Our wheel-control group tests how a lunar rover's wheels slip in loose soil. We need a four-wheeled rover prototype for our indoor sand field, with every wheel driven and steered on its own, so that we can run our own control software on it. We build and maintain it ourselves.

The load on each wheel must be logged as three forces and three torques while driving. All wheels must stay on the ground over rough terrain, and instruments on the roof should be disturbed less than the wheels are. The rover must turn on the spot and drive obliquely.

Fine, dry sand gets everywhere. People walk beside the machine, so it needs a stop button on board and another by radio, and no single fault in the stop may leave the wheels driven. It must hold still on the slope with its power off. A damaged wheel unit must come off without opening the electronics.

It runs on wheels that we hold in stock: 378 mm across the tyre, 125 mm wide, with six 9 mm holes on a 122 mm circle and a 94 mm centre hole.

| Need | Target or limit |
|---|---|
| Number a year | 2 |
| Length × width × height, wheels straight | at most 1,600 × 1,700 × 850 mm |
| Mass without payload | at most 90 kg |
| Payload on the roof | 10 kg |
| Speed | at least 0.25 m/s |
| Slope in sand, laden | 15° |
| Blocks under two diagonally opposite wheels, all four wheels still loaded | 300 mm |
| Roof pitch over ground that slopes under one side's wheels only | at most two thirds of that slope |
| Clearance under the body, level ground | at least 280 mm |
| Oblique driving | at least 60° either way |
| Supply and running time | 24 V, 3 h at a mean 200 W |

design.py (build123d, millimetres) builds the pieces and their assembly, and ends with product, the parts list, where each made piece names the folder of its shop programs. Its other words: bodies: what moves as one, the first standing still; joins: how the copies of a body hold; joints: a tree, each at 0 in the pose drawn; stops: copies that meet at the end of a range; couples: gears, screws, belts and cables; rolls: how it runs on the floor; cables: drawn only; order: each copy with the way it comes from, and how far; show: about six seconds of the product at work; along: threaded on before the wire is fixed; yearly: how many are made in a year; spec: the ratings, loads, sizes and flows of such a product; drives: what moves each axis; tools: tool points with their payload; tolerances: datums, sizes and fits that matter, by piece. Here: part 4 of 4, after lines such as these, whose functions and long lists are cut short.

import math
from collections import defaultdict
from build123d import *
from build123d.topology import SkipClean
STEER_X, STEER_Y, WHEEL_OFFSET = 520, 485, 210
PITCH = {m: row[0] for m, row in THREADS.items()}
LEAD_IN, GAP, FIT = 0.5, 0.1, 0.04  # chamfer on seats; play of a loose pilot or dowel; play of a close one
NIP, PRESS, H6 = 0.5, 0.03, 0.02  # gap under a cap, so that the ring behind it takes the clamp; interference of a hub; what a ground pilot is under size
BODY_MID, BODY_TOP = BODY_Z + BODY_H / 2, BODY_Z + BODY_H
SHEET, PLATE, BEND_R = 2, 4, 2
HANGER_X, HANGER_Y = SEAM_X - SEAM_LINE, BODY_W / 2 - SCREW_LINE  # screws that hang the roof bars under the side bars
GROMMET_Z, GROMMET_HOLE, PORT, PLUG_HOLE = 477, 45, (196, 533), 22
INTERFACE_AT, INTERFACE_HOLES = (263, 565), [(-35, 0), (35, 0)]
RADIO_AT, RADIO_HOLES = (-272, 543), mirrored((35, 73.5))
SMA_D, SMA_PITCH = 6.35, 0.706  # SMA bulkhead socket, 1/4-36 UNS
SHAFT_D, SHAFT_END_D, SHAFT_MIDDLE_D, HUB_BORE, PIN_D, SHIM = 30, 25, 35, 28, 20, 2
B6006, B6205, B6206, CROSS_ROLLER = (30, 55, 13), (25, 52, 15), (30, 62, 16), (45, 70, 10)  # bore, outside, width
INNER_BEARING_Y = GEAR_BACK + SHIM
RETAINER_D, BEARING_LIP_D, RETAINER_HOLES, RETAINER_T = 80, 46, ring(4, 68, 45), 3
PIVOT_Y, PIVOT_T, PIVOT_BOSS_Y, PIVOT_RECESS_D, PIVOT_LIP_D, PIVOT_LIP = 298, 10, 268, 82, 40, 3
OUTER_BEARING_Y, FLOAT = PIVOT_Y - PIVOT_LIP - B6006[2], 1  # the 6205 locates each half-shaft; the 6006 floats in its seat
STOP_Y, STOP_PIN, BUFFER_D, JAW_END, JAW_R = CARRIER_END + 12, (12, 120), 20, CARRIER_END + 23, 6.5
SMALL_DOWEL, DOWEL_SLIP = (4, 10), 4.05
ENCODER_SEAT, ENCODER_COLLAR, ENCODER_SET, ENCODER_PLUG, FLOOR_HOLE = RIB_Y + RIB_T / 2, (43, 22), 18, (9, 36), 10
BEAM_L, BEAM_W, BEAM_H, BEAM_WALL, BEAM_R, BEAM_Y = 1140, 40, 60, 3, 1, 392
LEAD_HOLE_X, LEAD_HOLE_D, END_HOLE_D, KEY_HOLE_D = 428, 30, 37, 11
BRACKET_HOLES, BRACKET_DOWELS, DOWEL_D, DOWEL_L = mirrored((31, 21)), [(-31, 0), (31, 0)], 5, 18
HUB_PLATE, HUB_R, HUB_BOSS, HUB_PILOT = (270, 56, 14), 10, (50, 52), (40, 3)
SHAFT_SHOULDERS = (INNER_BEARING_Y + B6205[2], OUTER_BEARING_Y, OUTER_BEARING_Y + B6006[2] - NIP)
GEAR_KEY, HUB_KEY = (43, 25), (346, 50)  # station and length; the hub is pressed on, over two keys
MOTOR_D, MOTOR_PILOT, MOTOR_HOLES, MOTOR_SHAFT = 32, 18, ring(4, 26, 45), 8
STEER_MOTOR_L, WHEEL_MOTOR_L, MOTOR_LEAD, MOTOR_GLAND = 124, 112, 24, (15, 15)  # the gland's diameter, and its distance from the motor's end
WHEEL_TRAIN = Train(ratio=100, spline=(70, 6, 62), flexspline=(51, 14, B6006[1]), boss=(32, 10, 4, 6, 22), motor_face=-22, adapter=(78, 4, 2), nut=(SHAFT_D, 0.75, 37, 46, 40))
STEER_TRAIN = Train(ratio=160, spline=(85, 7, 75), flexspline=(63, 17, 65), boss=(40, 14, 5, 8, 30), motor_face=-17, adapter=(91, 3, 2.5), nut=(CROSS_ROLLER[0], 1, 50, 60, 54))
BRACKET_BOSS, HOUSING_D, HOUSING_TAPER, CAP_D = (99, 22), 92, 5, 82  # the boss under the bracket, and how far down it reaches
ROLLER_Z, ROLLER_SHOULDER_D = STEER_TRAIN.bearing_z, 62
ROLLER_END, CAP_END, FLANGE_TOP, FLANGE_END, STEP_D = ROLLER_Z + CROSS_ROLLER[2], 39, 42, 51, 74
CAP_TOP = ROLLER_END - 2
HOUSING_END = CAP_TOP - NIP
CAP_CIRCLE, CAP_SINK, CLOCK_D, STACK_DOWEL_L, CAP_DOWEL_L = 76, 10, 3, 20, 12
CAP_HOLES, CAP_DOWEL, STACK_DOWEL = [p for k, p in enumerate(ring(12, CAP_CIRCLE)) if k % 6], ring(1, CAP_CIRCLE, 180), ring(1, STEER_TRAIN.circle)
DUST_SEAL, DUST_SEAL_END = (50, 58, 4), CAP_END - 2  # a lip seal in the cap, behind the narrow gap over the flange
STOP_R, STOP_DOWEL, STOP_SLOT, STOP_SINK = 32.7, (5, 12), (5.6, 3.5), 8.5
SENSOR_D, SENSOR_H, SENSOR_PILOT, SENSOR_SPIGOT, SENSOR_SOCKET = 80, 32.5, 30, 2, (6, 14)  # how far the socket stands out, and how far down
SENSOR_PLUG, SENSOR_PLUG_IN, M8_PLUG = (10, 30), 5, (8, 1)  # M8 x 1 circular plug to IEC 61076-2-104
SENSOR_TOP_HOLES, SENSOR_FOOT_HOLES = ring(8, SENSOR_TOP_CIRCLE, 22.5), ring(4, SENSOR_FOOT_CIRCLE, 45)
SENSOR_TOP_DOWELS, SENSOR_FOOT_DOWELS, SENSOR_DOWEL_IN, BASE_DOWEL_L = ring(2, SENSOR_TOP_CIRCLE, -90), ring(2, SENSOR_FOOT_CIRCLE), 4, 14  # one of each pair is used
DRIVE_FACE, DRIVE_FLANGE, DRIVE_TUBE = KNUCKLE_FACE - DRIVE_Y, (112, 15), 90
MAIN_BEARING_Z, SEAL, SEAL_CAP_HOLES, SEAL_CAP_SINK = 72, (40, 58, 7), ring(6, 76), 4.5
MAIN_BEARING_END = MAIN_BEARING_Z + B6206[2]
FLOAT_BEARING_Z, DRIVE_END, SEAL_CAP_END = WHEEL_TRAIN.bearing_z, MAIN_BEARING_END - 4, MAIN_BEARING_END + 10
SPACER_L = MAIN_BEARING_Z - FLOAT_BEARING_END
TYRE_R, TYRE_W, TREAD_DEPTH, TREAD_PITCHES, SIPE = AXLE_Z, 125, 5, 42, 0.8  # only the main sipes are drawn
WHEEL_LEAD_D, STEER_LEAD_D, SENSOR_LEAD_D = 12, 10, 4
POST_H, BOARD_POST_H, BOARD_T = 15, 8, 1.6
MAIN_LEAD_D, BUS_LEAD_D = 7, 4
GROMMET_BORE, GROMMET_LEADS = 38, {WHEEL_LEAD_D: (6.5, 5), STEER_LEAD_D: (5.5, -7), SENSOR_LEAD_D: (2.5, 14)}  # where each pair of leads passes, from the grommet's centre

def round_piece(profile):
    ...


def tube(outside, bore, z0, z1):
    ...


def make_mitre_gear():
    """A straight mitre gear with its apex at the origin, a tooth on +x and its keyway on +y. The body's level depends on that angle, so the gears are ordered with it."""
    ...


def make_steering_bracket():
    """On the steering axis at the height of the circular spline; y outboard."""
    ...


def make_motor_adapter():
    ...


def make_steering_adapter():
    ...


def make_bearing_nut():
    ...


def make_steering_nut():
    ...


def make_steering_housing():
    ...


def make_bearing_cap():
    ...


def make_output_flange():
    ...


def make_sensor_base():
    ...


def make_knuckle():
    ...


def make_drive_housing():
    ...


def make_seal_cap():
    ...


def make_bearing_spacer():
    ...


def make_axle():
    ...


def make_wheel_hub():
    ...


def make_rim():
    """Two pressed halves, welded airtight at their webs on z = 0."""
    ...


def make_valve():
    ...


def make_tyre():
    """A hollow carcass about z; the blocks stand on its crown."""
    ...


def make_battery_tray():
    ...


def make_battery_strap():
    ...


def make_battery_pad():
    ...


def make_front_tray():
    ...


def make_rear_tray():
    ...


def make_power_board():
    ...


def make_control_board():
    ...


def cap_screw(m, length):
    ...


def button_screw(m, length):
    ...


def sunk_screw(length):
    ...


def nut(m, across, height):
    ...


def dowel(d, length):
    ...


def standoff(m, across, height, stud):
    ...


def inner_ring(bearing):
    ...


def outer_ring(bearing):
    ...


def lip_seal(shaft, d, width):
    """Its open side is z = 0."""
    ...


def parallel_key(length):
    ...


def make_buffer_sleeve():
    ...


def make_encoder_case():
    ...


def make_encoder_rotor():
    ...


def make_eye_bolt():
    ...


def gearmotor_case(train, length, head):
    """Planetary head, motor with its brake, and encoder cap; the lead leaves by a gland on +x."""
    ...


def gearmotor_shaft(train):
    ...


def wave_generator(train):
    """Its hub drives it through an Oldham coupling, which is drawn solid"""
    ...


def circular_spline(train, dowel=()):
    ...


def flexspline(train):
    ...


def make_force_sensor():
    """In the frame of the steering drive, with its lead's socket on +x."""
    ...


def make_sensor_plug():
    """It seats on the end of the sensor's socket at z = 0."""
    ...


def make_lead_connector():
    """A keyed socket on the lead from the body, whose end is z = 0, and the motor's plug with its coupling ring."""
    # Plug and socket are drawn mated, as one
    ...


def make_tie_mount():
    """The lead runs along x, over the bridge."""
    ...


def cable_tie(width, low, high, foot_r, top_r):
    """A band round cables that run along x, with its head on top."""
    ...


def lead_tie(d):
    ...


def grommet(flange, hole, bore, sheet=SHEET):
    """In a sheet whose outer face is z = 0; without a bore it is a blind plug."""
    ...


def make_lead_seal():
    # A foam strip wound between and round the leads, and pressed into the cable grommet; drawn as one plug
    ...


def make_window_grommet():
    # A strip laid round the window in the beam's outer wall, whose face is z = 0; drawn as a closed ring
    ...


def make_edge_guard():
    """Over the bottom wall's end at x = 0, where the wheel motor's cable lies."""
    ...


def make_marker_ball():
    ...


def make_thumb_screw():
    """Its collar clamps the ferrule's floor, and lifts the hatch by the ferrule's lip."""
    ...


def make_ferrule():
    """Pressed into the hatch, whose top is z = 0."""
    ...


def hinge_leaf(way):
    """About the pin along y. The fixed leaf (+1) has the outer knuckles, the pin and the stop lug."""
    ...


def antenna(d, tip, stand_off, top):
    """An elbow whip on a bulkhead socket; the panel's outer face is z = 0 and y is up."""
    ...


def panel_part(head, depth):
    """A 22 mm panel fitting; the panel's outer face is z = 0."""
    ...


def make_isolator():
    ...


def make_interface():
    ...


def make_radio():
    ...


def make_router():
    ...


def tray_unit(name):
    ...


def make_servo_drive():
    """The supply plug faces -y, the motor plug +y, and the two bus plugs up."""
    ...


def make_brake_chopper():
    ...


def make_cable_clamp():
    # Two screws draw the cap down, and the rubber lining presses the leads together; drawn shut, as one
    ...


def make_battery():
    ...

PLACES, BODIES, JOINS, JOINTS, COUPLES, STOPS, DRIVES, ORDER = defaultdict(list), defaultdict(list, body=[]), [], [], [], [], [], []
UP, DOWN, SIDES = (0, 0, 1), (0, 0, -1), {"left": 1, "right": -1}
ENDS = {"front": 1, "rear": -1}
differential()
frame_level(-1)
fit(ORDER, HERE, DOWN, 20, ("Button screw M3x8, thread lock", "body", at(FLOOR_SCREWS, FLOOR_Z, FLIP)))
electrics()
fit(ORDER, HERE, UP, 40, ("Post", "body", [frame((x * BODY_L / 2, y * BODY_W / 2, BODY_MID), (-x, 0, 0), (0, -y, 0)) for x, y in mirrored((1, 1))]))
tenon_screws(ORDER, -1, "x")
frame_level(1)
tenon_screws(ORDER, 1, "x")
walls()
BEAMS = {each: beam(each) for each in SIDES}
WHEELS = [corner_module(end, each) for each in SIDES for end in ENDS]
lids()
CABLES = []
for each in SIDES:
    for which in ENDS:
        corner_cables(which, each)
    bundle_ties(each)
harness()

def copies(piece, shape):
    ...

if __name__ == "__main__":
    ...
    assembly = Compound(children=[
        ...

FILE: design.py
        *copies("Steering bracket", make_steering_bracket()),  # Steering bracket
        *copies("Steering housing", make_steering_housing()),  # Steering housing
        *copies("Output flange", make_output_flange()),  # Output flange
        *copies("Knuckle", make_knuckle()),  # Knuckle
        *copies("Wheel hub", make_wheel_hub()),  # Wheel hub
        *copies("Motor adapter", make_motor_adapter()),  # Motor adapter
        *copies("Steering adapter", make_steering_adapter()),  # Steering adapter
        *copies("Sensor base", make_sensor_base()),  # Sensor base
        *copies("Drive housing", make_drive_housing()),  # Drive housing
        *copies("Seal cap", make_seal_cap()),  # Seal cap
        *copies("Bearing nut", make_bearing_nut()),  # Bearing nut
        *copies("Steering nut", make_steering_nut()),  # Steering nut
        *copies("Bearing cap", make_bearing_cap()),  # Bearing cap
        *copies("Bearing spacer", make_bearing_spacer()),  # Bearing spacer
        *copies("Axle", make_axle()),  # Axle
        *copies("Battery tray", make_battery_tray()),  # Battery tray
        *copies("Battery strap", make_battery_strap()),  # Battery strap
        *copies("Front tray", make_front_tray()),  # Front tray
        *copies("Rear tray", make_rear_tray()),  # Rear tray
        *copies("Battery pad", make_battery_pad()),  # Battery pad
        *copies("Power board", make_power_board()),  # Power board
        *copies("Control board", make_control_board()),  # Control board
        *copies("Tyre", make_tyre()),  # Tyre
        *copies("Rim", make_rim()),  # Rim
        *copies("Valve", make_valve()),  # Valve
        *copies("Steering gearmotor", gearmotor_case(STEER_TRAIN, STEER_MOTOR_L, 50)),  # Steering gearmotor
        *copies("Steering gearmotor shaft", gearmotor_shaft(STEER_TRAIN)),  # Steering gearmotor shaft
        *copies("Wheel gearmotor", gearmotor_case(WHEEL_TRAIN, WHEEL_MOTOR_L, 30)),  # Wheel gearmotor
        *copies("Wheel gearmotor shaft", gearmotor_shaft(WHEEL_TRAIN)),  # Wheel gearmotor shaft
        *copies("Wave generator", wave_generator(WHEEL_TRAIN)),  # Wave generator
        *copies("Flexspline", flexspline(WHEEL_TRAIN)),  # Flexspline
        *copies("Circular spline", circular_spline(WHEEL_TRAIN)),  # Circular spline
        *copies("Steering wave generator", wave_generator(STEER_TRAIN)),  # Steering wave generator
        *copies("Steering flexspline", flexspline(STEER_TRAIN)),  # Steering flexspline
        *copies("Steering circular spline", circular_spline(STEER_TRAIN, STACK_DOWEL)),  # Steering circular spline
        *copies("Force sensor", make_force_sensor()),  # Force sensor
        *copies("Sensor plug", make_sensor_plug()),  # Sensor plug
        *copies("Crossed roller bearing outer ring", outer_ring(CROSS_ROLLER)),  # Crossed roller bearing outer ring
        *copies("Crossed roller bearing inner ring", inner_ring(CROSS_ROLLER)),  # Crossed roller bearing inner ring
        *copies("Bearing 6006 outer ring", outer_ring(B6006)),  # Bearing 6006 outer ring
        *copies("Bearing 6006 inner ring", inner_ring(B6006)),  # Bearing 6006 inner ring
        *copies("Bearing 6206 outer ring", outer_ring(B6206)),  # Bearing 6206 outer ring
        *copies("Bearing 6206 inner ring", inner_ring(B6206)),  # Bearing 6206 inner ring
        *copies("Bearing 6205 outer ring", outer_ring(B6205)),  # Bearing 6205 outer ring
        *copies("Bearing 6205 inner ring", inner_ring(B6205)),  # Bearing 6205 inner ring
        *copies("Lip seal", lip_seal(*SEAL)),  # Lip seal
        *copies("Dust seal", lip_seal(*DUST_SEAL)),  # Dust seal
        *copies("Mitre gear", make_mitre_gear()),  # Mitre gear
        *copies("Key 8x7x25", parallel_key(GEAR_KEY[1])),  # Key 8x7x25
        *copies("Key 8x7x50", parallel_key(HUB_KEY[1])),  # Key 8x7x50
        *copies("Buffer sleeve", make_buffer_sleeve()),  # Buffer sleeve
        *copies("Rocker encoder case", make_encoder_case()),  # Rocker encoder case
        *copies("Rocker encoder rotor", make_encoder_rotor()),  # Rocker encoder rotor
        *copies("Eye bolt", make_eye_bolt()),  # Eye bolt
        *copies("Cable clamp", make_cable_clamp()),  # Cable clamp
        *copies("Floor grommet", grommet(14, FLOOR_HOLE, 6, PLATE)),  # Floor grommet
        *copies("Set screw M3x4", round_piece(([(3, -4, 0.35), (3, 0)], []))),  # Set screw M3x4
        *copies("Cable grommet", grommet(58, GROMMET_HOLE, GROMMET_BORE)),  # Cable grommet
        *copies("Lead seal", make_lead_seal()),  # Lead seal
        *copies("Window grommet", make_window_grommet()),  # Window grommet
        *copies("Lead grommet", grommet(35, LEAD_HOLE_D, 26, BEAM_WALL)),  # Lead grommet
        *copies("Edge guard", make_edge_guard()),  # Edge guard
        *copies("Lead connector", make_lead_connector()),  # Lead connector
        *copies("Tie mount", make_tie_mount()),  # Tie mount
        *copies("Wheel lead tie", lead_tie(WHEEL_LEAD_D)),  # Wheel lead tie
        *copies("Steering lead tie", lead_tie(STEER_LEAD_D)),  # Steering lead tie
        *copies("Main lead tie", lead_tie(MAIN_LEAD_D)),  # Main lead tie
        *copies("Bus lead tie", lead_tie(BUS_LEAD_D)),  # Bus lead tie
        *copies("Bundle tie", cable_tie(26, -13, 17, 5, 9)),  # Bundle tie
        *copies("Port plug", grommet(58, GROMMET_HOLE, 0)),  # Port plug
        *copies("Lid plug", grommet(30, PLUG_HOLE, 0)),  # Lid plug
        *copies("Marker foot", round_piece(([(15, 0), (15, 2), (7, 4)], []))),  # Marker foot
        *copies("Marker ball", make_marker_ball()),  # Marker ball
        *copies("Thumb screw", make_thumb_screw()),  # Thumb screw
        *copies("Thumb screw ferrule", make_ferrule()),  # Thumb screw ferrule
        *copies("Hinge fixed leaf", hinge_leaf(1)),  # Hinge fixed leaf
        *copies("Hinge moving leaf", hinge_leaf(-1)),  # Hinge moving leaf
        *copies("Wi-Fi antenna", antenna(13, 12, 45, 740)),  # Wi-Fi antenna
        *copies("Stop antenna", antenna(9, 8.5, 20, 720)),  # Stop antenna
        *copies("Telemetry antenna", antenna(9, 6, 40, 720)),  # Telemetry antenna
        *copies("Antenna nut", nut(SMA_D, 8, 2.4)),  # Antenna nut
        *copies("Red lamp", panel_part([(29, 0), (29, 4), (25, 5), (25, 12, -5)], 38)),  # Red lamp
        *copies("Green lamp", panel_part([(29, 0), (29, 4), (25, 5), (25, 12, -5)], 38)),  # Green lamp
        *copies("Stop button", panel_part([(30, 0), (30, 8), (18, 8), (18, 16), (40, 16), (40, 28, -8)], 40)),  # Stop button
        *copies("Isolator", make_isolator()),  # Isolator
        *copies("Charge socket", panel_part([(32, 0), (32, 14, 1.5)], 25)),  # Charge socket
        *copies("Network socket", panel_part([(32, 0), (32, 14, 1.5)], 30)),  # Network socket
        *copies("Panel nut M22", nut(22, 28, 4)),  # Panel nut M22
        *copies("Battery", make_battery()),  # Battery
        *copies("Servo drive", make_servo_drive()),  # Servo drive
        *copies("Brake chopper", make_brake_chopper()),  # Brake chopper
        *copies("Computer", tray_unit("Computer")),  # Computer
        *copies("Inertial sensor", tray_unit("Inertial sensor")),  # Inertial sensor
        *copies("Stop receiver", tray_unit("Stop receiver")),  # Stop receiver
        *copies("Contactor", tray_unit("Contactor")),  # Contactor
        *copies("Main fuse", tray_unit("Main fuse")),  # Main fuse
        *copies("Charge fuse", tray_unit("Charge fuse")),  # Charge fuse
        *copies("Logic fuse", tray_unit("Logic fuse")),  # Logic fuse
        *copies("Force sensor interface", make_interface()),  # Force sensor interface
        *copies("Wi-Fi router", make_router()),  # Wi-Fi router
        *copies("Telemetry radio", make_radio()),  # Telemetry radio
        *copies("Standoff M4x15", nut(4, 8, POST_H)),  # Standoff M4x15
        *copies("Standoff M3x8", standoff(3, 5.5, BOARD_POST_H, 5)),  # Standoff M3x8
        *copies("Rocker stop pin", dowel(STOP_PIN[0] - 0.02, STOP_PIN[1])),  # Rocker stop pin
        *copies("Steering stop pin", dowel(*STOP_DOWEL)),  # Steering stop pin
        *copies("Dowel 3x12", dowel(CLOCK_D, CAP_DOWEL_L)),  # Dowel 3x12
        *copies("Dowel 3x20", dowel(CLOCK_D, STACK_DOWEL_L)),  # Dowel 3x20
        *copies("Dowel 4x10", dowel(*SMALL_DOWEL)),  # Dowel 4x10
        *copies("Dowel 4x14", dowel(SMALL_DOWEL[0], BASE_DOWEL_L)),  # Dowel 4x14
        *copies("Dowel 5x18", dowel(DOWEL_D, DOWEL_L)),  # Dowel 5x18
        *copies("Nut M3", nut(3, 5.5, 2.4)),  # Nut M3
        *copies("Nut M6", nut(6, 10, 5.2)),  # Nut M6
        *copies("Washer M8", round_piece(tube(16, 8.4, 0, 1.6))),  # Washer M8
        *copies("Wheel bolt", cap_screw(8, 16)),  # Wheel bolt
        *copies("Countersunk screw M3x6, thread lock", sunk_screw(6)),  # Countersunk screw M3x6, thread lock
        *copies("Countersunk screw M3x8, thread lock", sunk_screw(8)),  # Countersunk screw M3x8, thread lock
        *copies("Countersunk screw M3x10, thread lock", sunk_screw(10)),  # Countersunk screw M3x10, thread lock
        *copies("Button screw M3x5, thread lock", button_screw(3, 5)),  # Button screw M3x5, thread lock
        *copies("Button screw M3x6, thread lock", button_screw(3, 6)),  # Button screw M3x6, thread lock
        *copies("Button screw M3x8, thread lock", button_screw(3, 8)),  # Button screw M3x8, thread lock
        *copies("Button screw M4x8, thread lock", button_screw(4, 8)),  # Button screw M4x8, thread lock
        *copies("Button screw M4x10, thread lock", button_screw(4, 10)),  # Button screw M4x10, thread lock
        *copies("Cap screw M3x10, thread lock", cap_screw(3, 10)),  # Cap screw M3x10, thread lock
        *copies("Cap screw M3x16, thread lock", cap_screw(3, 16)),  # Cap screw M3x16, thread lock
        *copies("Cap screw M3x20, thread lock", cap_screw(3, 20)),  # Cap screw M3x20, thread lock
        *copies("Cap screw M4x12, thread lock", cap_screw(4, 12)),  # Cap screw M4x12, thread lock
        *copies("Cap screw M4x10, thread lock", cap_screw(4, 10)),  # Cap screw M4x10, thread lock
        *copies("Cap screw M4x16, thread lock", cap_screw(4, 16)),  # Cap screw M4x16, thread lock
        *copies("Cap screw M5x10, thread lock", cap_screw(5, 10)),  # Cap screw M5x10, thread lock
        *copies("Cap screw M5x18, thread lock", cap_screw(5, 18)),  # Cap screw M5x18, thread lock
        *copies("Cap screw M5x20, thread lock", cap_screw(5, 20)),  # Cap screw M5x20, thread lock
        *copies("Cap screw M6x16, thread lock", cap_screw(6, 16)),  # Cap screw M6x16, thread lock
        *copies("Cap screw M6x18, thread lock", cap_screw(6, 18)),  # Cap screw M6x18, thread lock
        *copies("Cap screw M6x20, thread lock", cap_screw(6, 20)),  # Cap screw M6x20, thread lock
        *copies("Cap screw M6x45, thread lock", cap_screw(6, 45)),  # Cap screw M6x45, thread lock
        *copies("Cap screw M8x20, thread lock", cap_screw(8, 20)),  # Cap screw M8x20, thread lock
    ])

BAR_AL, HARD_AL, SHEET_AL, TURNED_STEEL, SHEET_STEEL = "aluminium 6061-T6", "aluminium 7075-T6", "aluminium 5052-H32", "stainless steel 303", "stainless steel 304"
TOUGH_STEEL = "alloy steel 42CrMo4"  # bought quenched and tempered
SATIN, BARE, BLACK, SILVER, STAINLESS, RUBBER = "#d2d0c6 anodised aluminium", "aluminium", "#1b1b1d paint", "#c4c7cc paint", "stainless steel", "black rubber"
STEER_MOTOR = "brushless servo motor 32 mm, 24 V 75 W, geared 9:1, 0.52 N m at 800 rpm, with multi-turn absolute encoder and holding brake 1 N m"
WHEEL_MOTOR = "brushless servo motor 32 mm, 24 V 100 W, geared 5.3:1, 0.45 N m at 1500 rpm, with 1024-count encoder and holding brake 0.6 N m"
WHEEL = "scooter wheel, steel rim 8 x 3.5 with tubeless tyre 130/70-8 and valve"
REDUCER, STEER_REDUCER = (f"strain wave gear set, flat type, size {size}, {train.ratio}:1, with Oldham coupling" for size, train in ((20, WHEEL_TRAIN), (25, STEER_TRAIN)))
ROLLER, CONNECTOR, PANEL_SCREW = "crossed roller bearing RB4510UU, 45 x 70 x 10", "keyed in-line plug and socket, 21 mm, power and signal, 48 V 14 A, IP67", "captive panel screw M3 with knurled knob, press-in"
ENCODER, HINGE, MARKER = "hollow-shaft absolute encoder, 35 mm bore", "butt hinge 30 x 34 with a stop at 110 degrees", "motion capture marker 19 mm on a self-adhesive foot"
CENTRE = [(0, 0)]


def made(name, material, finish, **more):
    return {"folder": name.lower().replace(" ", "_").replace("-", "_"), "material": material, "finish": finish, **more}


def bought(name, finish, grams, material=None, threads=None):
    return {"bought": name, "finish": finish, "grams": grams, **({"material": material} if material else {}), **({"threads": threads} if threads else {})}


def threads(d, points, z0, z1, male=False, pitch=None):
    return [{"male": male, "d": d, "pitch": pitch or PITCH[d], "from": [x, y, z0], "to": [x, y, z1]} for x, y in points]


def fitted(d, z, size, **more):
    """A diameter that is held to a band."""
    return {"at": [d / 2, 0, z], "size": size, **more}


def level(d, z, place=0.05):
    """A shoulder or face that is held to its distance from the first datum."""
    return {"at": [d / 2, 0, z], "place": place}


def held(datums, *features):
    """The datums are (diameter, z): the face on which the piece seats, then the diameter that centres it."""
    return {"general": "ISO 2768-mK", "datums": [[d / 2, 0, z] for d, z in datums], "features": list(features)}


def motor_threads(train):
    return threads(3, MOTOR_HOLES, train.motor_face, train.motor_face - 7)


def nose_threads(train):
    return threads(train.shaft_d, CENTRE, train.thread_start, train.thread_end, True, train.pitch)


def nut_threads(train):
    return threads(train.shaft_d, CENTRE, train.nut_z, train.bearing_z, pitch=train.pitch)


def adapter_fits(train):
    seat = (train.spline_d, train.rim / 3)
    return held([(train.spline_d - 2, 0), seat], fitted(*seat, "H7"), fitted(MOTOR_PILOT, train.motor_face + 2, "H7", position=RUN_OUT))


def nose_fits(train):
    return fitted(train.pilot - H6, train.shaft_face - 1, [0, 0.015], position=RUN_OUT), level(train.face_d - 2, train.shaft_face)


RUN_OUT = 0.03  # the zone for each seat's axis: a strain wave set allows its parts 0.02 off centre
SHAFT_THREAD = threads(3, CENTRE, -3, -12)
SENSOR_SOCKET_THREAD = [{"male": True, "d": M8_PLUG[0], "pitch": M8_PLUG[1], "from": [SENSOR_D / 2, 0, FLANGE_END + SENSOR_SOCKET[1]],
                         "to": [SENSOR_D / 2 + SENSOR_SOCKET[0], 0, FLANGE_END + SENSOR_SOCKET[1]]}]
ANTENNA_THREAD, PANEL_THREAD = threads(SMA_D, CENTRE, 0, -9, True, SMA_PITCH), threads(22, CENTRE, 0, -14, True, 1)
SPOT_TURN, CRAB = round(math.degrees(math.atan2(STEER_X, STEER_Y))), 35


def steer(angle_of):
    """Each wheel rolls round its steering axis as it swings."""
    return {f"{end} {side} {joint}": round(angle_of(sx, sy) * share, 1) for end, sx in ENDS.items() for side, sy in SIDES.items()
            for joint, share in (("steering", 1), ("wheel", WHEEL_OFFSET / TYRE_R))}


product = {
    "name": "Four-wheeled lunar rover testbed",
    "yearly": 2,
    "pieces": {
        "Side panel": made("Side panel", SHEET_AL, SATIN),
        "Front panel": made("Front panel", SHEET_AL, SATIN),
        "Rear panel": made("Rear panel", SHEET_AL, SATIN),
        "Front lid": made("Front lid", SHEET_AL, SATIN),
        "Middle lid": made("Middle lid", SHEET_AL, SATIN),
        "Hatch": made("Hatch", SHEET_AL, SATIN),
        "Floor": made("Floor", SHEET_AL, SATIN),
        "Housing cover": made("Housing cover", SHEET_AL, SATIN),
        "Side bar": made("Side bar", BAR_AL, SATIN),
        "End bar": made("End bar", BAR_AL, SATIN),
        "Post": made("Post", BAR_AL, SATIN),
        "Corner block": made("Corner block", BAR_AL, "polished aluminium"),
        "Wall stiffener": made("Wall stiffener", BAR_AL, BARE),
        "Roof bar": made("Roof bar", BAR_AL, BARE),
        "Hinge bar": made("Hinge bar", BAR_AL, BARE),
        "Gear case": made("Gear case", BAR_AL, BARE),
        "Bearing carrier": made("Bearing carrier", BAR_AL, BARE),
        "Pivot plate": made("Pivot plate", BAR_AL, BARE),
        "Rib": made("Rib", BAR_AL, BARE),
        "Half-shaft": made("Half-shaft", TOUGH_STEEL, "steel"),
        "Hub sleeve": made("Hub sleeve", TURNED_STEEL, STAINLESS),
        "Pinion pin": made("Pinion pin", TOUGH_STEEL, "steel"),
        "Pinion bush": made("Pinion bush", "phosphor bronze", "bronze"),
        "Gear shim": made("Gear shim", SHEET_STEEL, STAINLESS),
        "Bearing retainer": made("Bearing retainer", SHEET_STEEL, STAINLESS),
        "End washer": made("End washer", SHEET_STEEL, STAINLESS),
        "Centre insert": made("Centre insert", BAR_AL, BARE),
        "End insert": made("End insert", SHEET_STEEL, STAINLESS),
        "Beam": made("Beam", BAR_AL, BLACK),
        "Beam strap": made("Beam strap", SHEET_AL, BLACK),
        "Rocker hub": made("Rocker hub", HARD_AL, BARE),
        "Steering bracket": made("Steering bracket", HARD_AL, BARE),
        "Steering housing": made("Steering housing", HARD_AL, BARE),
        "Output flange": made("Output flange", HARD_AL, BARE, threads=nose_threads(STEER_TRAIN)),
        "Knuckle": made("Knuckle", HARD_AL, BARE),
        "Wheel hub": made("Wheel hub", HARD_AL, BARE),
        "Motor adapter": made("Motor adapter", BAR_AL, BARE),
        "Steering adapter": made("Steering adapter", BAR_AL, BARE),
        "Sensor base": made("Sensor base", BAR_AL, BARE),
        "Drive housing": made("Drive housing", BAR_AL, BARE),
        "Seal cap": made("Seal cap", BAR_AL, BARE),
        "Bearing nut": made("Bearing nut", TOUGH_STEEL, "blackened steel", threads=nut_threads(WHEEL_TRAIN)),
        "Steering nut": made("Steering nut", TOUGH_STEEL, "blackened steel", threads=nut_threads(STEER_TRAIN)),
        "Bearing cap": made("Bearing cap", TOUGH_STEEL, "nickel steel"),
        "Bearing spacer": made("Bearing spacer", TURNED_STEEL, STAINLESS),
        "Axle": made("Axle", TURNED_STEEL, STAINLESS, threads=nose_threads(WHEEL_TRAIN)),
        "Battery tray": made("Battery tray", SHEET_AL, BARE),
        "Battery strap": made("Battery strap", SHEET_AL, BARE),
        "Front tray": made("Front tray", SHEET_AL, BARE),
        "Rear tray": made("Rear tray", SHEET_AL, BARE),
        "Battery pad": made("Battery pad", "foam", "black foam"),
        "Power board": made("Power board", "FR4", "green plastic"),
        "Control board": made("Control board", "FR4", "green plastic"),
        "Tyre": bought(WHEEL, "#3c3c3e rubber", 2800, "rubber NR"),
        "Rim": bought(WHEEL, SILVER, 1600, "steel"),
        "Valve": bought(WHEEL, RUBBER, 8, "rubber EPDM"),
        "Steering gearmotor": bought(STEER_MOTOR, "#b9b1a4 stainless steel", 560, threads=motor_threads(STEER_TRAIN)),
        "Steering gearmotor shaft": bought(STEER_MOTOR, "steel", 14, threads=SHAFT_THREAD),
        "Wheel gearmotor": bought(WHEEL_MOTOR, "#8c8478 stainless steel", 520, threads=motor_threads(WHEEL_TRAIN)),
        "Wheel gearmotor shaft": bought(WHEEL_MOTOR, "steel", 14, threads=SHAFT_THREAD),
        "Wave generator": bought(REDUCER, "steel", 55),
        "Flexspline": bought(REDUCER, "steel", 25),
        "Circular spline": bought(REDUCER, "steel", 70),
        "Steering wave generator": bought(STEER_REDUCER, "steel", 90),
        "Steering flexspline": bought(STEER_REDUCER, "steel", 40),
        "Steering circular spline": bought(STEER_REDUCER, "steel", 120),
        "Force sensor": bought("six-axis force and torque sensor, 80 mm, 2000 N, 250 N m, overload 500 N m, through-bolted, with M8 socket", "chrome", 580, "stainless steel 304",
                               threads(6, SENSOR_FOOT_HOLES, FLANGE_END + SENSOR_H, FLANGE_END + SENSOR_H - 10) + SENSOR_SOCKET_THREAD),
        "Sensor plug": bought("keyed circular plug M8, straight, moulded onto its lead, IP67", "black plastic", 6, "TPU", threads(M8_PLUG[0], CENTRE, -SENSOR_PLUG_IN, 0, pitch=M8_PLUG[1])),
        "Crossed roller bearing outer ring": bought(ROLLER, "steel", 110),
        "Crossed roller bearing inner ring": bought(ROLLER, "steel", 50),
        "Bearing 6006 outer ring": bought("ball bearing 6006-2RS, 30 x 55 x 13", "steel", 78),
        "Bearing 6006 inner ring": bought("ball bearing 6006-2RS, 30 x 55 x 13", "steel", 38),
        "Bearing 6206 outer ring": bought("ball bearing 6206-2RS, 30 x 62 x 16", "steel", 135),
        "Bearing 6206 inner ring": bought("ball bearing 6206-2RS, 30 x 62 x 16", "steel", 65),
        "Bearing 6205 outer ring": bought("ball bearing 6205-2RS, 25 x 52 x 15", "steel", 86),
        "Bearing 6205 inner ring": bought("ball bearing 6205-2RS, 25 x 52 x 15", "steel", 42),
        "Lip seal": bought("radial shaft seal 40 x 58 x 7", RUBBER, 16, "rubber NBR"),
        "Dust seal": bought("radial shaft seal 50 x 58 x 4", RUBBER, 5, "rubber NBR"),
        "Mitre gear": bought("hardened mitre gear, module 3, 25 teeth, bore 25 H7, keyway cut 90 degrees from the middle of a tooth, within 0.3 degrees", "blackened steel", 460, "case-hardening steel 16MnCr5"),
        "Key 8x7x25": bought("parallel key DIN 6885 A 8x7x25", "steel", 10, "steel C45"),
        "Key 8x7x50": bought("parallel key DIN 6885 A 8x7x50", "steel", 21, "steel C45"),
        "Buffer sleeve": bought("polyurethane buffer tube 20 x 12 x 42.5, 90 Shore A", "#b5452a rubber", 11, "TPU"),
        "Rocker encoder case": bought(ENCODER, "black plastic", 60),
        "Rocker encoder rotor": bought(ENCODER, BARE, 25, threads=[{"male": False, "d": 3, "pitch": PITCH[3], "from": [0, -ENCODER_COLLAR[0] / 2, ENCODER_SET], "to": [0, -SHAFT_MIDDLE_D / 2, ENCODER_SET]}]),
        "Eye bolt": bought("eye bolt M6, stainless", "chrome", 20, "stainless steel 304", threads(6, CENTRE, 0, -11, True)),
        "Cable clamp": bought("split cable clamp and strain relief with a 3 mm rubber lining, for a 26 to 28 mm bundle", "black plastic", 14, "PA6"),
        "Floor grommet": bought("rubber grommet for a 10 mm hole", RUBBER, 1, "rubber EPDM"),
        "Set screw M3x4": {"bought": "ISO4026 M3x4"},
        "Cable grommet": bought("rubber grommet for a 45 mm hole", RUBBER, 12, "rubber EPDM"),
        "Lead seal": bought("closed-cell foam strip 8 x 3, 300 long", "black foam", 1, "foam"),
        "Window grommet": bought("rubber edge grommet strip for a 3 mm wall, 190 long", RUBBER, 4, "rubber EPDM"),
        "Lead grommet": bought("rubber grommet for a 30 mm hole", RUBBER, 3, "rubber EPDM"),
        "Edge guard": bought("rubber edge guard for a 3 mm wall, 26 long", RUBBER, 1, "rubber EPDM"),
        "Lead connector": bought(CONNECTOR, "black plastic", 45, "PA6-GF30"),
        "Tie mount": bought("self-adhesive cable tie mount 15 x 15", "white plastic", 1, "PA6"),
        "Wheel lead tie": bought("cable tie 4 x 100", "black plastic", 0.3, "PA6"),
        "Steering lead tie": bought("cable tie 4 x 100", "black plastic", 0.3, "PA6"),
        "Main lead tie": bought("cable tie 4 x 100", "black plastic", 0.3, "PA6"),
        "Bus lead tie": bought("cable tie 4 x 100", "black plastic", 0.3, "PA6"),
        "Bundle tie": bought("cable tie 4 x 150", "black plastic", 0.5, "PA6"),
        "Port plug": bought("blind rubber grommet for a 45 mm hole", RUBBER, 18, "rubber EPDM"),
        "Lid plug": bought("blind rubber grommet for a 22 mm hole", RUBBER, 5, "rubber EPDM"),
        "Marker foot": bought(MARKER, "black plastic", 1, "ABS"),
        "Marker ball": bought(MARKER, "#9a9a98 plastic", 3, "ABS"),
        "Thumb screw": bought(PANEL_SCREW, STAINLESS, 6, "stainless steel 303", threads(3, CENTRE, 0.5, -6.5, True)),
        "Thumb screw ferrule": bought(PANEL_SCREW, STAINLESS, 2, "stainless steel 303"),
        "Hinge fixed leaf": bought(HINGE, "chrome", 9, "stainless steel 304"),
        "Hinge moving leaf": bought(HINGE, "chrome", 7, "stainless steel 304"),
        "Wi-Fi antenna": bought("elbow antenna 2.4 GHz on an SMA bulkhead socket", "black plastic", 25, threads=ANTENNA_THREAD),
        "Stop antenna": bought("elbow antenna 429 MHz on an SMA bulkhead socket", "black plastic", 18, threads=ANTENNA_THREAD),
        "Telemetry antenna": bought("elbow antenna 920 MHz on an SMA bulkhead socket", "white plastic", 18, threads=ANTENNA_THREAD),
        "Antenna nut": bought("SMA bulkhead nut 1/4-36", "brass", 0.5, "brass C360", threads(SMA_D, CENTRE, 0, 2.4, pitch=SMA_PITCH)),
        "Red lamp": bought("LED panel lamp 22 mm, red, 24 V 20 mA", "red plastic", 20, threads=PANEL_THREAD),
        "Green lamp": bought("LED panel lamp 22 mm, green, 24 V 20 mA", "green plastic", 20, threads=PANEL_THREAD),
        "Stop button": bought("emergency stop mushroom button 22 mm, two positively opening contacts, 24 V 6 A", "#8e1712 plastic", 60, threads=PANEL_THREAD),
        "Isolator": bought("battery isolator switch 22 mm, 48 V 63 A", "black plastic", 110, threads=PANEL_THREAD),
        "Charge socket": bought("charge socket 22 mm with cap, 30 V 10 A", "black plastic", 35, threads=PANEL_THREAD),
        "Network socket": bought("RJ45 bulkhead socket 22 mm with cap", "black plastic", 25, threads=PANEL_THREAD),
        "Panel nut M22": bought("panel nut M22x1", "black plastic", 2, threads=threads(22, CENTRE, 0, 4, pitch=1)),
        "Battery": bought("LiFePO4 battery 25.6 V 30 Ah with protection board and thermistor", "#2d3f66 plastic", 7000),
        "Servo drive": bought("brushless servo drive 24 V, 10 A, 15 A peak, CANopen, with floating safe torque off and brake circuit, logic isolated from the motor supply", "#30343a paint", 180),
        "Brake chopper": bought("brake chopper for a 24 V rail, switching at 30.5 V, with resistor, 100 W, 10 A peak", "#30343a paint", 320),
        "Computer": bought("fanless computer 24 V 12 W, with RS-232, USB and Ethernet", "black paint", 650),
        "Inertial sensor": bought("inertial sensor 5 V, RS-232", "orange paint", 55),
        "Stop receiver": bought("radio stop receiver 24 V with two force-guided safety relays, 6 A", "yellow plastic", 90),
        "Contactor": bought("DC contactor 50 A with mirror contact, coil 24 V 4 W", "black plastic", 190),
        "Main fuse": bought("MIDI fuse 40 A in its holder", "black plastic", 60),
        "Charge fuse": bought("blade fuse 10 A in its holder", "black plastic", 30),
        "Logic fuse": bought("blade fuse 5 A in its holder", "black plastic", 30),
        "Force sensor interface": bought("two-channel force sensor interface 24 V, CAN", "grey paint", 160, threads=threads(4, INTERFACE_HOLES, 0, 9)),
        "Wi-Fi router": bought("Wi-Fi router 24 V 4 W, with DC inlet and Ethernet", "grey paint", 380, threads=threads(4, RADIO_HOLES, 0, 9)),
        "Telemetry radio": bought("telemetry radio 920 MHz, 5 V 2 W, USB", "grey paint", 340, threads=threads(4, RADIO_HOLES, 0, 9)),
        "Standoff M4x15": bought("hexagon standoff M4x15, tapped through", STAINLESS, 5, "stainless steel 303", threads(4, CENTRE, 0, POST_H)),
        "Standoff M3x8": bought("hexagon standoff M3x8, male and female", "brass", 2, "brass C360", threads(3, CENTRE, 0, -5, True) + threads(3, CENTRE, BOARD_POST_H, 2)),
        "Rocker stop pin": bought("through-hardened straight pin 12 g6 x 120, 58 HRC", "steel", 106, "bearing steel 100Cr6"),
        "Steering stop pin": bought("through-hardened dowel pin ISO 8734 5 x 12, 58 HRC", "steel", 2, "bearing steel 100Cr6"),
        "Dowel 3x12": {"bought": "ISO2338 3x12"},
        "Dowel 3x20": {"bought": "ISO2338 3x20"},
        "Dowel 4x10": {"bought": "ISO2338 4x10"},
        "Dowel 4x14": {"bought": "ISO2338 4x14"},
        "Dowel 5x18": {"bought": "ISO2338 5x18"},
        "Nut M3": {"bought": "ISO4032 M3"},
        "Nut M6": {"bought": "ISO4032 M6"},
        "Washer M8": {"bought": "ISO7089 M8", "finish": "blackened steel"},
        "Wheel bolt": {"bought": "ISO4762 M8x16", "finish": "blackened steel"},
        "Countersunk screw M3x6, thread lock": {"bought": "ISO10642 M3x6", "finish": "blackened steel"},
        "Countersunk screw M3x8, thread lock": {"bought": "ISO10642 M3x8", "finish": "blackened steel"},
        "Countersunk screw M3x10, thread lock": {"bought": "ISO10642 M3x10", "finish": "blackened steel"},
        "Button screw M3x5, thread lock": {"bought": "ISO7380 M3x5", "finish": STAINLESS},
        "Button screw M3x6, thread lock": {"bought": "ISO7380 M3x6", "finish": STAINLESS},
        "Button screw M3x8, thread lock": {"bought": "ISO7380 M3x8", "finish": STAINLESS},
        "Button screw M4x8, thread lock": {"bought": "ISO7380 M4x8", "finish": STAINLESS},
        "Button screw M4x10, thread lock": {"bought": "ISO7380 M4x10", "finish": STAINLESS},
        "Cap screw M3x10, thread lock": {"bought": "ISO4762 M3x10", "finish": "blackened steel"},
        "Cap screw M3x16, thread lock": {"bought": "ISO4762 M3x16", "finish": "blackened steel"},
        "Cap screw M3x20, thread lock": {"bought": "ISO4762 M3x20", "finish": "blackened steel"},
        "Cap screw M4x12, thread lock": {"bought": "ISO4762 M4x12", "finish": "blackened steel"},
        "Cap screw M4x10, thread lock": {"bought": "ISO4762 M4x10", "finish": "blackened steel"},
        "Cap screw M4x16, thread lock": {"bought": "ISO4762 M4x16", "finish": "blackened steel"},
        "Cap screw M5x10, thread lock": {"bought": "ISO4762 M5x10", "finish": "blackened steel"},
        "Cap screw M5x18, thread lock": {"bought": "ISO4762 M5x18", "finish": "blackened steel"},
        "Cap screw M5x20, thread lock": {"bought": "ISO4762 M5x20", "finish": "blackened steel"},
        "Cap screw M6x16, thread lock": {"bought": "ISO4762 M6x16", "finish": "blackened steel"},
        "Cap screw M6x18, thread lock": {"bought": "ISO4762 M6x18", "finish": "blackened steel"},
        "Cap screw M6x20, thread lock": {"bought": "ISO4762 M6x20", "finish": "blackened steel"},
        "Cap screw M6x45, thread lock": {"bought": "ISO4762 M6x45", "finish": "blackened steel"},
        "Cap screw M8x20, thread lock": {"bought": "ISO4762 M8x20", "finish": "blackened steel"},
    },
    "bodies": BODIES,
    "joins": JOINS,
    "joints": JOINTS,
    "stops": STOPS,
    "couples": COUPLES,
    # Wheel: 0.45 N m at 4.2 A gives 27 N m through 100:1 at 60%, and 51 at 8 A; the size 20 set bears 28 N m, and 57 at peak.
    # Steering: 0.52 N m at 2.7 A gives 46 N m through 160:1 at 55%, and 120 at 7.1 A; the size 25 set bears 47 N m, 123 at peak and 204 in a knock.
    # The wheel's thrust asks 28 N m of the steering, and 56 at peak. When the other three push it against a rock, PUSH_LIMIT keeps that to 100 N m,
    #   while any one wheel still has its whole peak. Each force sensor reads the torque about its steering axis as well: above 110 N m the controller
    #   stops the wheels and closes that axis's brake, which holds 160 N m. On firm ground (friction 0.8) the laden rover's tyres slip at 135 N m.
    #   The flexspline's eight M5 screws hold 135 N m by friction alone, with two dowels behind them.
    # The steering's range is the controller's; its pin stops it 5 degrees further on. The rockers are passive: the ground moves them.
    "drives": DRIVES,
    "tolerances": {
        "Axle": held([(SEAL[0] - 5, MAIN_BEARING_END), (SHAFT_D, MAIN_BEARING_Z + 8)], fitted(SHAFT_D, MAIN_BEARING_Z + 8, "js6"), *nose_fits(WHEEL_TRAIN)),
        "Output flange": held([(DUST_SEAL[0] - 3, ROLLER_END), (CROSS_ROLLER[0], ROLLER_Z + 5)], fitted(CROSS_ROLLER[0], ROLLER_Z + 5, "h6"), *nose_fits(STEER_TRAIN),
                              fitted(DUST_SEAL[0], DUST_SEAL_END - 2, "h9", ra=0.4)),
        "Motor adapter": adapter_fits(WHEEL_TRAIN),
        "Steering adapter": adapter_fits(STEER_TRAIN),
        "Drive housing": held([(B6206[1] - 3, MAIN_BEARING_Z), (B6006[1], FLOAT_BEARING_Z + 6)], fitted(B6006[1], FLOAT_BEARING_Z + 6, "H7"), fitted(B6206[1], MAIN_BEARING_Z + 6, "H7"),
                              fitted(WHEEL_TRAIN.spline_d, WHEEL_TRAIN.spline_t - 1, "H7", position=RUN_OUT), level(WHEEL_TRAIN.spline_d - 2, WHEEL_TRAIN.spline_t), level(DRIVE_TUBE - 4, DRIVE_END, 0.1)),
        "Seal cap": held([(B6206[1] - 4, MAIN_BEARING_END)], level(DRIVE_TUBE - 4, DRIVE_END + NIP, 0.1), fitted(SEAL[1], SEAL_CAP_END - 3, "H8")),
        "Bearing spacer": held([(WHEEL_TRAIN.clamp_d - 3, 0)], level(WHEEL_TRAIN.clamp_d - 3, SPACER_L)),
        "Steering housing": held([(CROSS_ROLLER[1] - 4, ROLLER_Z), (CROSS_ROLLER[1], ROLLER_Z + 4)], fitted(CROSS_ROLLER[1], ROLLER_Z + 4, "H7"),
                                 fitted(STEER_TRAIN.spline_d, STEER_TRAIN.spline_t - 1, "H7", position=RUN_OUT), fitted(HOUSING_D - GAP, 12, "h9"),
                                 level(STEER_TRAIN.spline_d - 2, STEER_TRAIN.spline_t), level(CROSS_ROLLER[1] + 2, HOUSING_END, 0.1)),
        "Bearing cap": held([(CROSS_ROLLER[1] - 4, ROLLER_END)], level(CROSS_ROLLER[1] + 2, CAP_TOP, 0.1), fitted(DUST_SEAL[1], DUST_SEAL_END - 2, "H8")),
        "Steering bracket": held([(HOUSING_D - 4, STEER_TRAIN.adapter_t)], fitted(HOUSING_D, -12, "H8")),
        "Half-shaft": held([(SHAFT_END_D + 4, SHAFT_SHOULDERS[0])], fitted(SHAFT_END_D, INNER_BEARING_Y + 8, "js6"), fitted(SHAFT_MIDDLE_D, ENCODER_SEAT + 10, "h7"),
                           fitted(SHAFT_D, OUTER_BEARING_Y + 6, [0, 0.013]), fitted(HUB_BORE + PRESS, HUB_KEY[0], [0, 0.013])),
        "Rocker hub": held([(HUB_BOSS[0], 0)], fitted(HUB_BORE, HUB_BOSS[1] / 2, "H7")),
        "Bearing carrier": held([(B6205[1] - 3, INNER_BEARING_Y + B6205[2])], fitted(B6205[1], INNER_BEARING_Y + 8, "H7"), level(RETAINER_D - 4, INNER_BEARING_Y + NIP, 0.1)),
        "Pivot plate": held([(RETAINER_D, PIVOT_Y)], fitted(B6006[1], OUTER_BEARING_Y + 6, "H7")),
    },
    "rolls": {"along": [1, 0, 0], "wheels": WHEELS},
    # An instrument plate stands on M3 standoffs in place of the lid's screws; the roof bars take its load to the side bars
    "tools": [{"on": "Middle lid-1", "at": [HANGER_X, 0, BODY_TOP], "payload_kg": 10}],
    # Battery rail, 25.6 V 40 A: battery, main fuse, isolator; the charge socket joins it behind the main fuse, through a 10 A fuse.
    # Motor rail, 25.6 V, 28 A, and 60 A for seconds: contactor, power board, a fuse and a lead to each of eight servo drives (10 A, 15 A peak).
    #   The control board precharges it through 22 ohms and closes the contactor only above 90% of the battery's voltage; it reads the contactor's
    #   mirror contact, and will not start with a welded one. The brake chopper, on a ninth outlet, takes what the motors give back above 30.5 V.
    #   Its only return is the main negative: the precharge lead is a single core, and the drives' logic is isolated from their motor supply.
    # Logic rail, 25.6 V 3.3 A, from the isolator through a 5 A fuse to the control board: computer, router, stop receiver, lamps, stop loops and both CAN chains.
    # 5 V 1 A and 3.3 V on the control board: its controller, the inertial sensor and the rocker encoder, each on a lead of its own.
    # Wheel motors (4.2 A, 8 A peak) with their encoders and brakes: a servo drive each, by the 12 mm cables, which part at a plug under the beam's end.
    # Steering motors (2.7 A, 7.1 A peak) with their encoders and brakes: a servo drive each, by the 10 mm cables, which part at a plug beside the bracket.
    # Force sensors: the interface on their side wall, by the 4 mm cables, plugged in at the sensor. The inner plugs go on once the leads are drawn in.
    # Drives and interfaces take logic power and commands from the CAN chains; computer and inertial sensor talk RS-232.
    # The stop has two channels, each through a contact of the button and a relay of the receiver. The first breaks the plus of the contactor's coil and
    #   the precharge, and stays off the CAN chains. The second breaks the minus of every drive's safe-torque-off input and spring brake, on the chains'
    #   fifth core. Either alone takes the torque off; a drive that loses the motor rail closes its brake. A short between the channels blows a fuse.
    #   The controller reads each on an input of its own, stops if they differ, and starts only once it has seen both open.
    # The router has a fused 24 V outlet on the control board and Ethernet from the computer; the telemetry radio takes power and data by USB.
    # Each antenna has a coaxial lead. There is no fan.
    # The wrapped bundles are drawn as plain cables, without their tape and their inner plugs
    "cables": CABLES,
    "order": ORDER,
    "show": [
        {"move": steer(lambda sx, sy: sx * sy * SPOT_TURN), "seconds": 1.3},
        {"move": steer(lambda sx, sy: -CRAB), "seconds": 1.7},
        {"move": steer(lambda sx, sy: 0), "seconds": 1},
        {"move": {"roll": 600}, "seconds": 2.2},
    ],
    # A rocker's stop bears the laden rover standing on two diagonal wheels; a steering axis bears the other three wheels' push until their tyres slip.
    "spec": {"grams": 90000, "volts": 24, "watts": 200, "run_hours": 3,
             "loads": [{"joint": "left rocker", "newton_metres": 280}, {"joint": "front left steering", "newton_metres": 135}, {"on": "Middle lid-1", "newtons": 100}]},
}
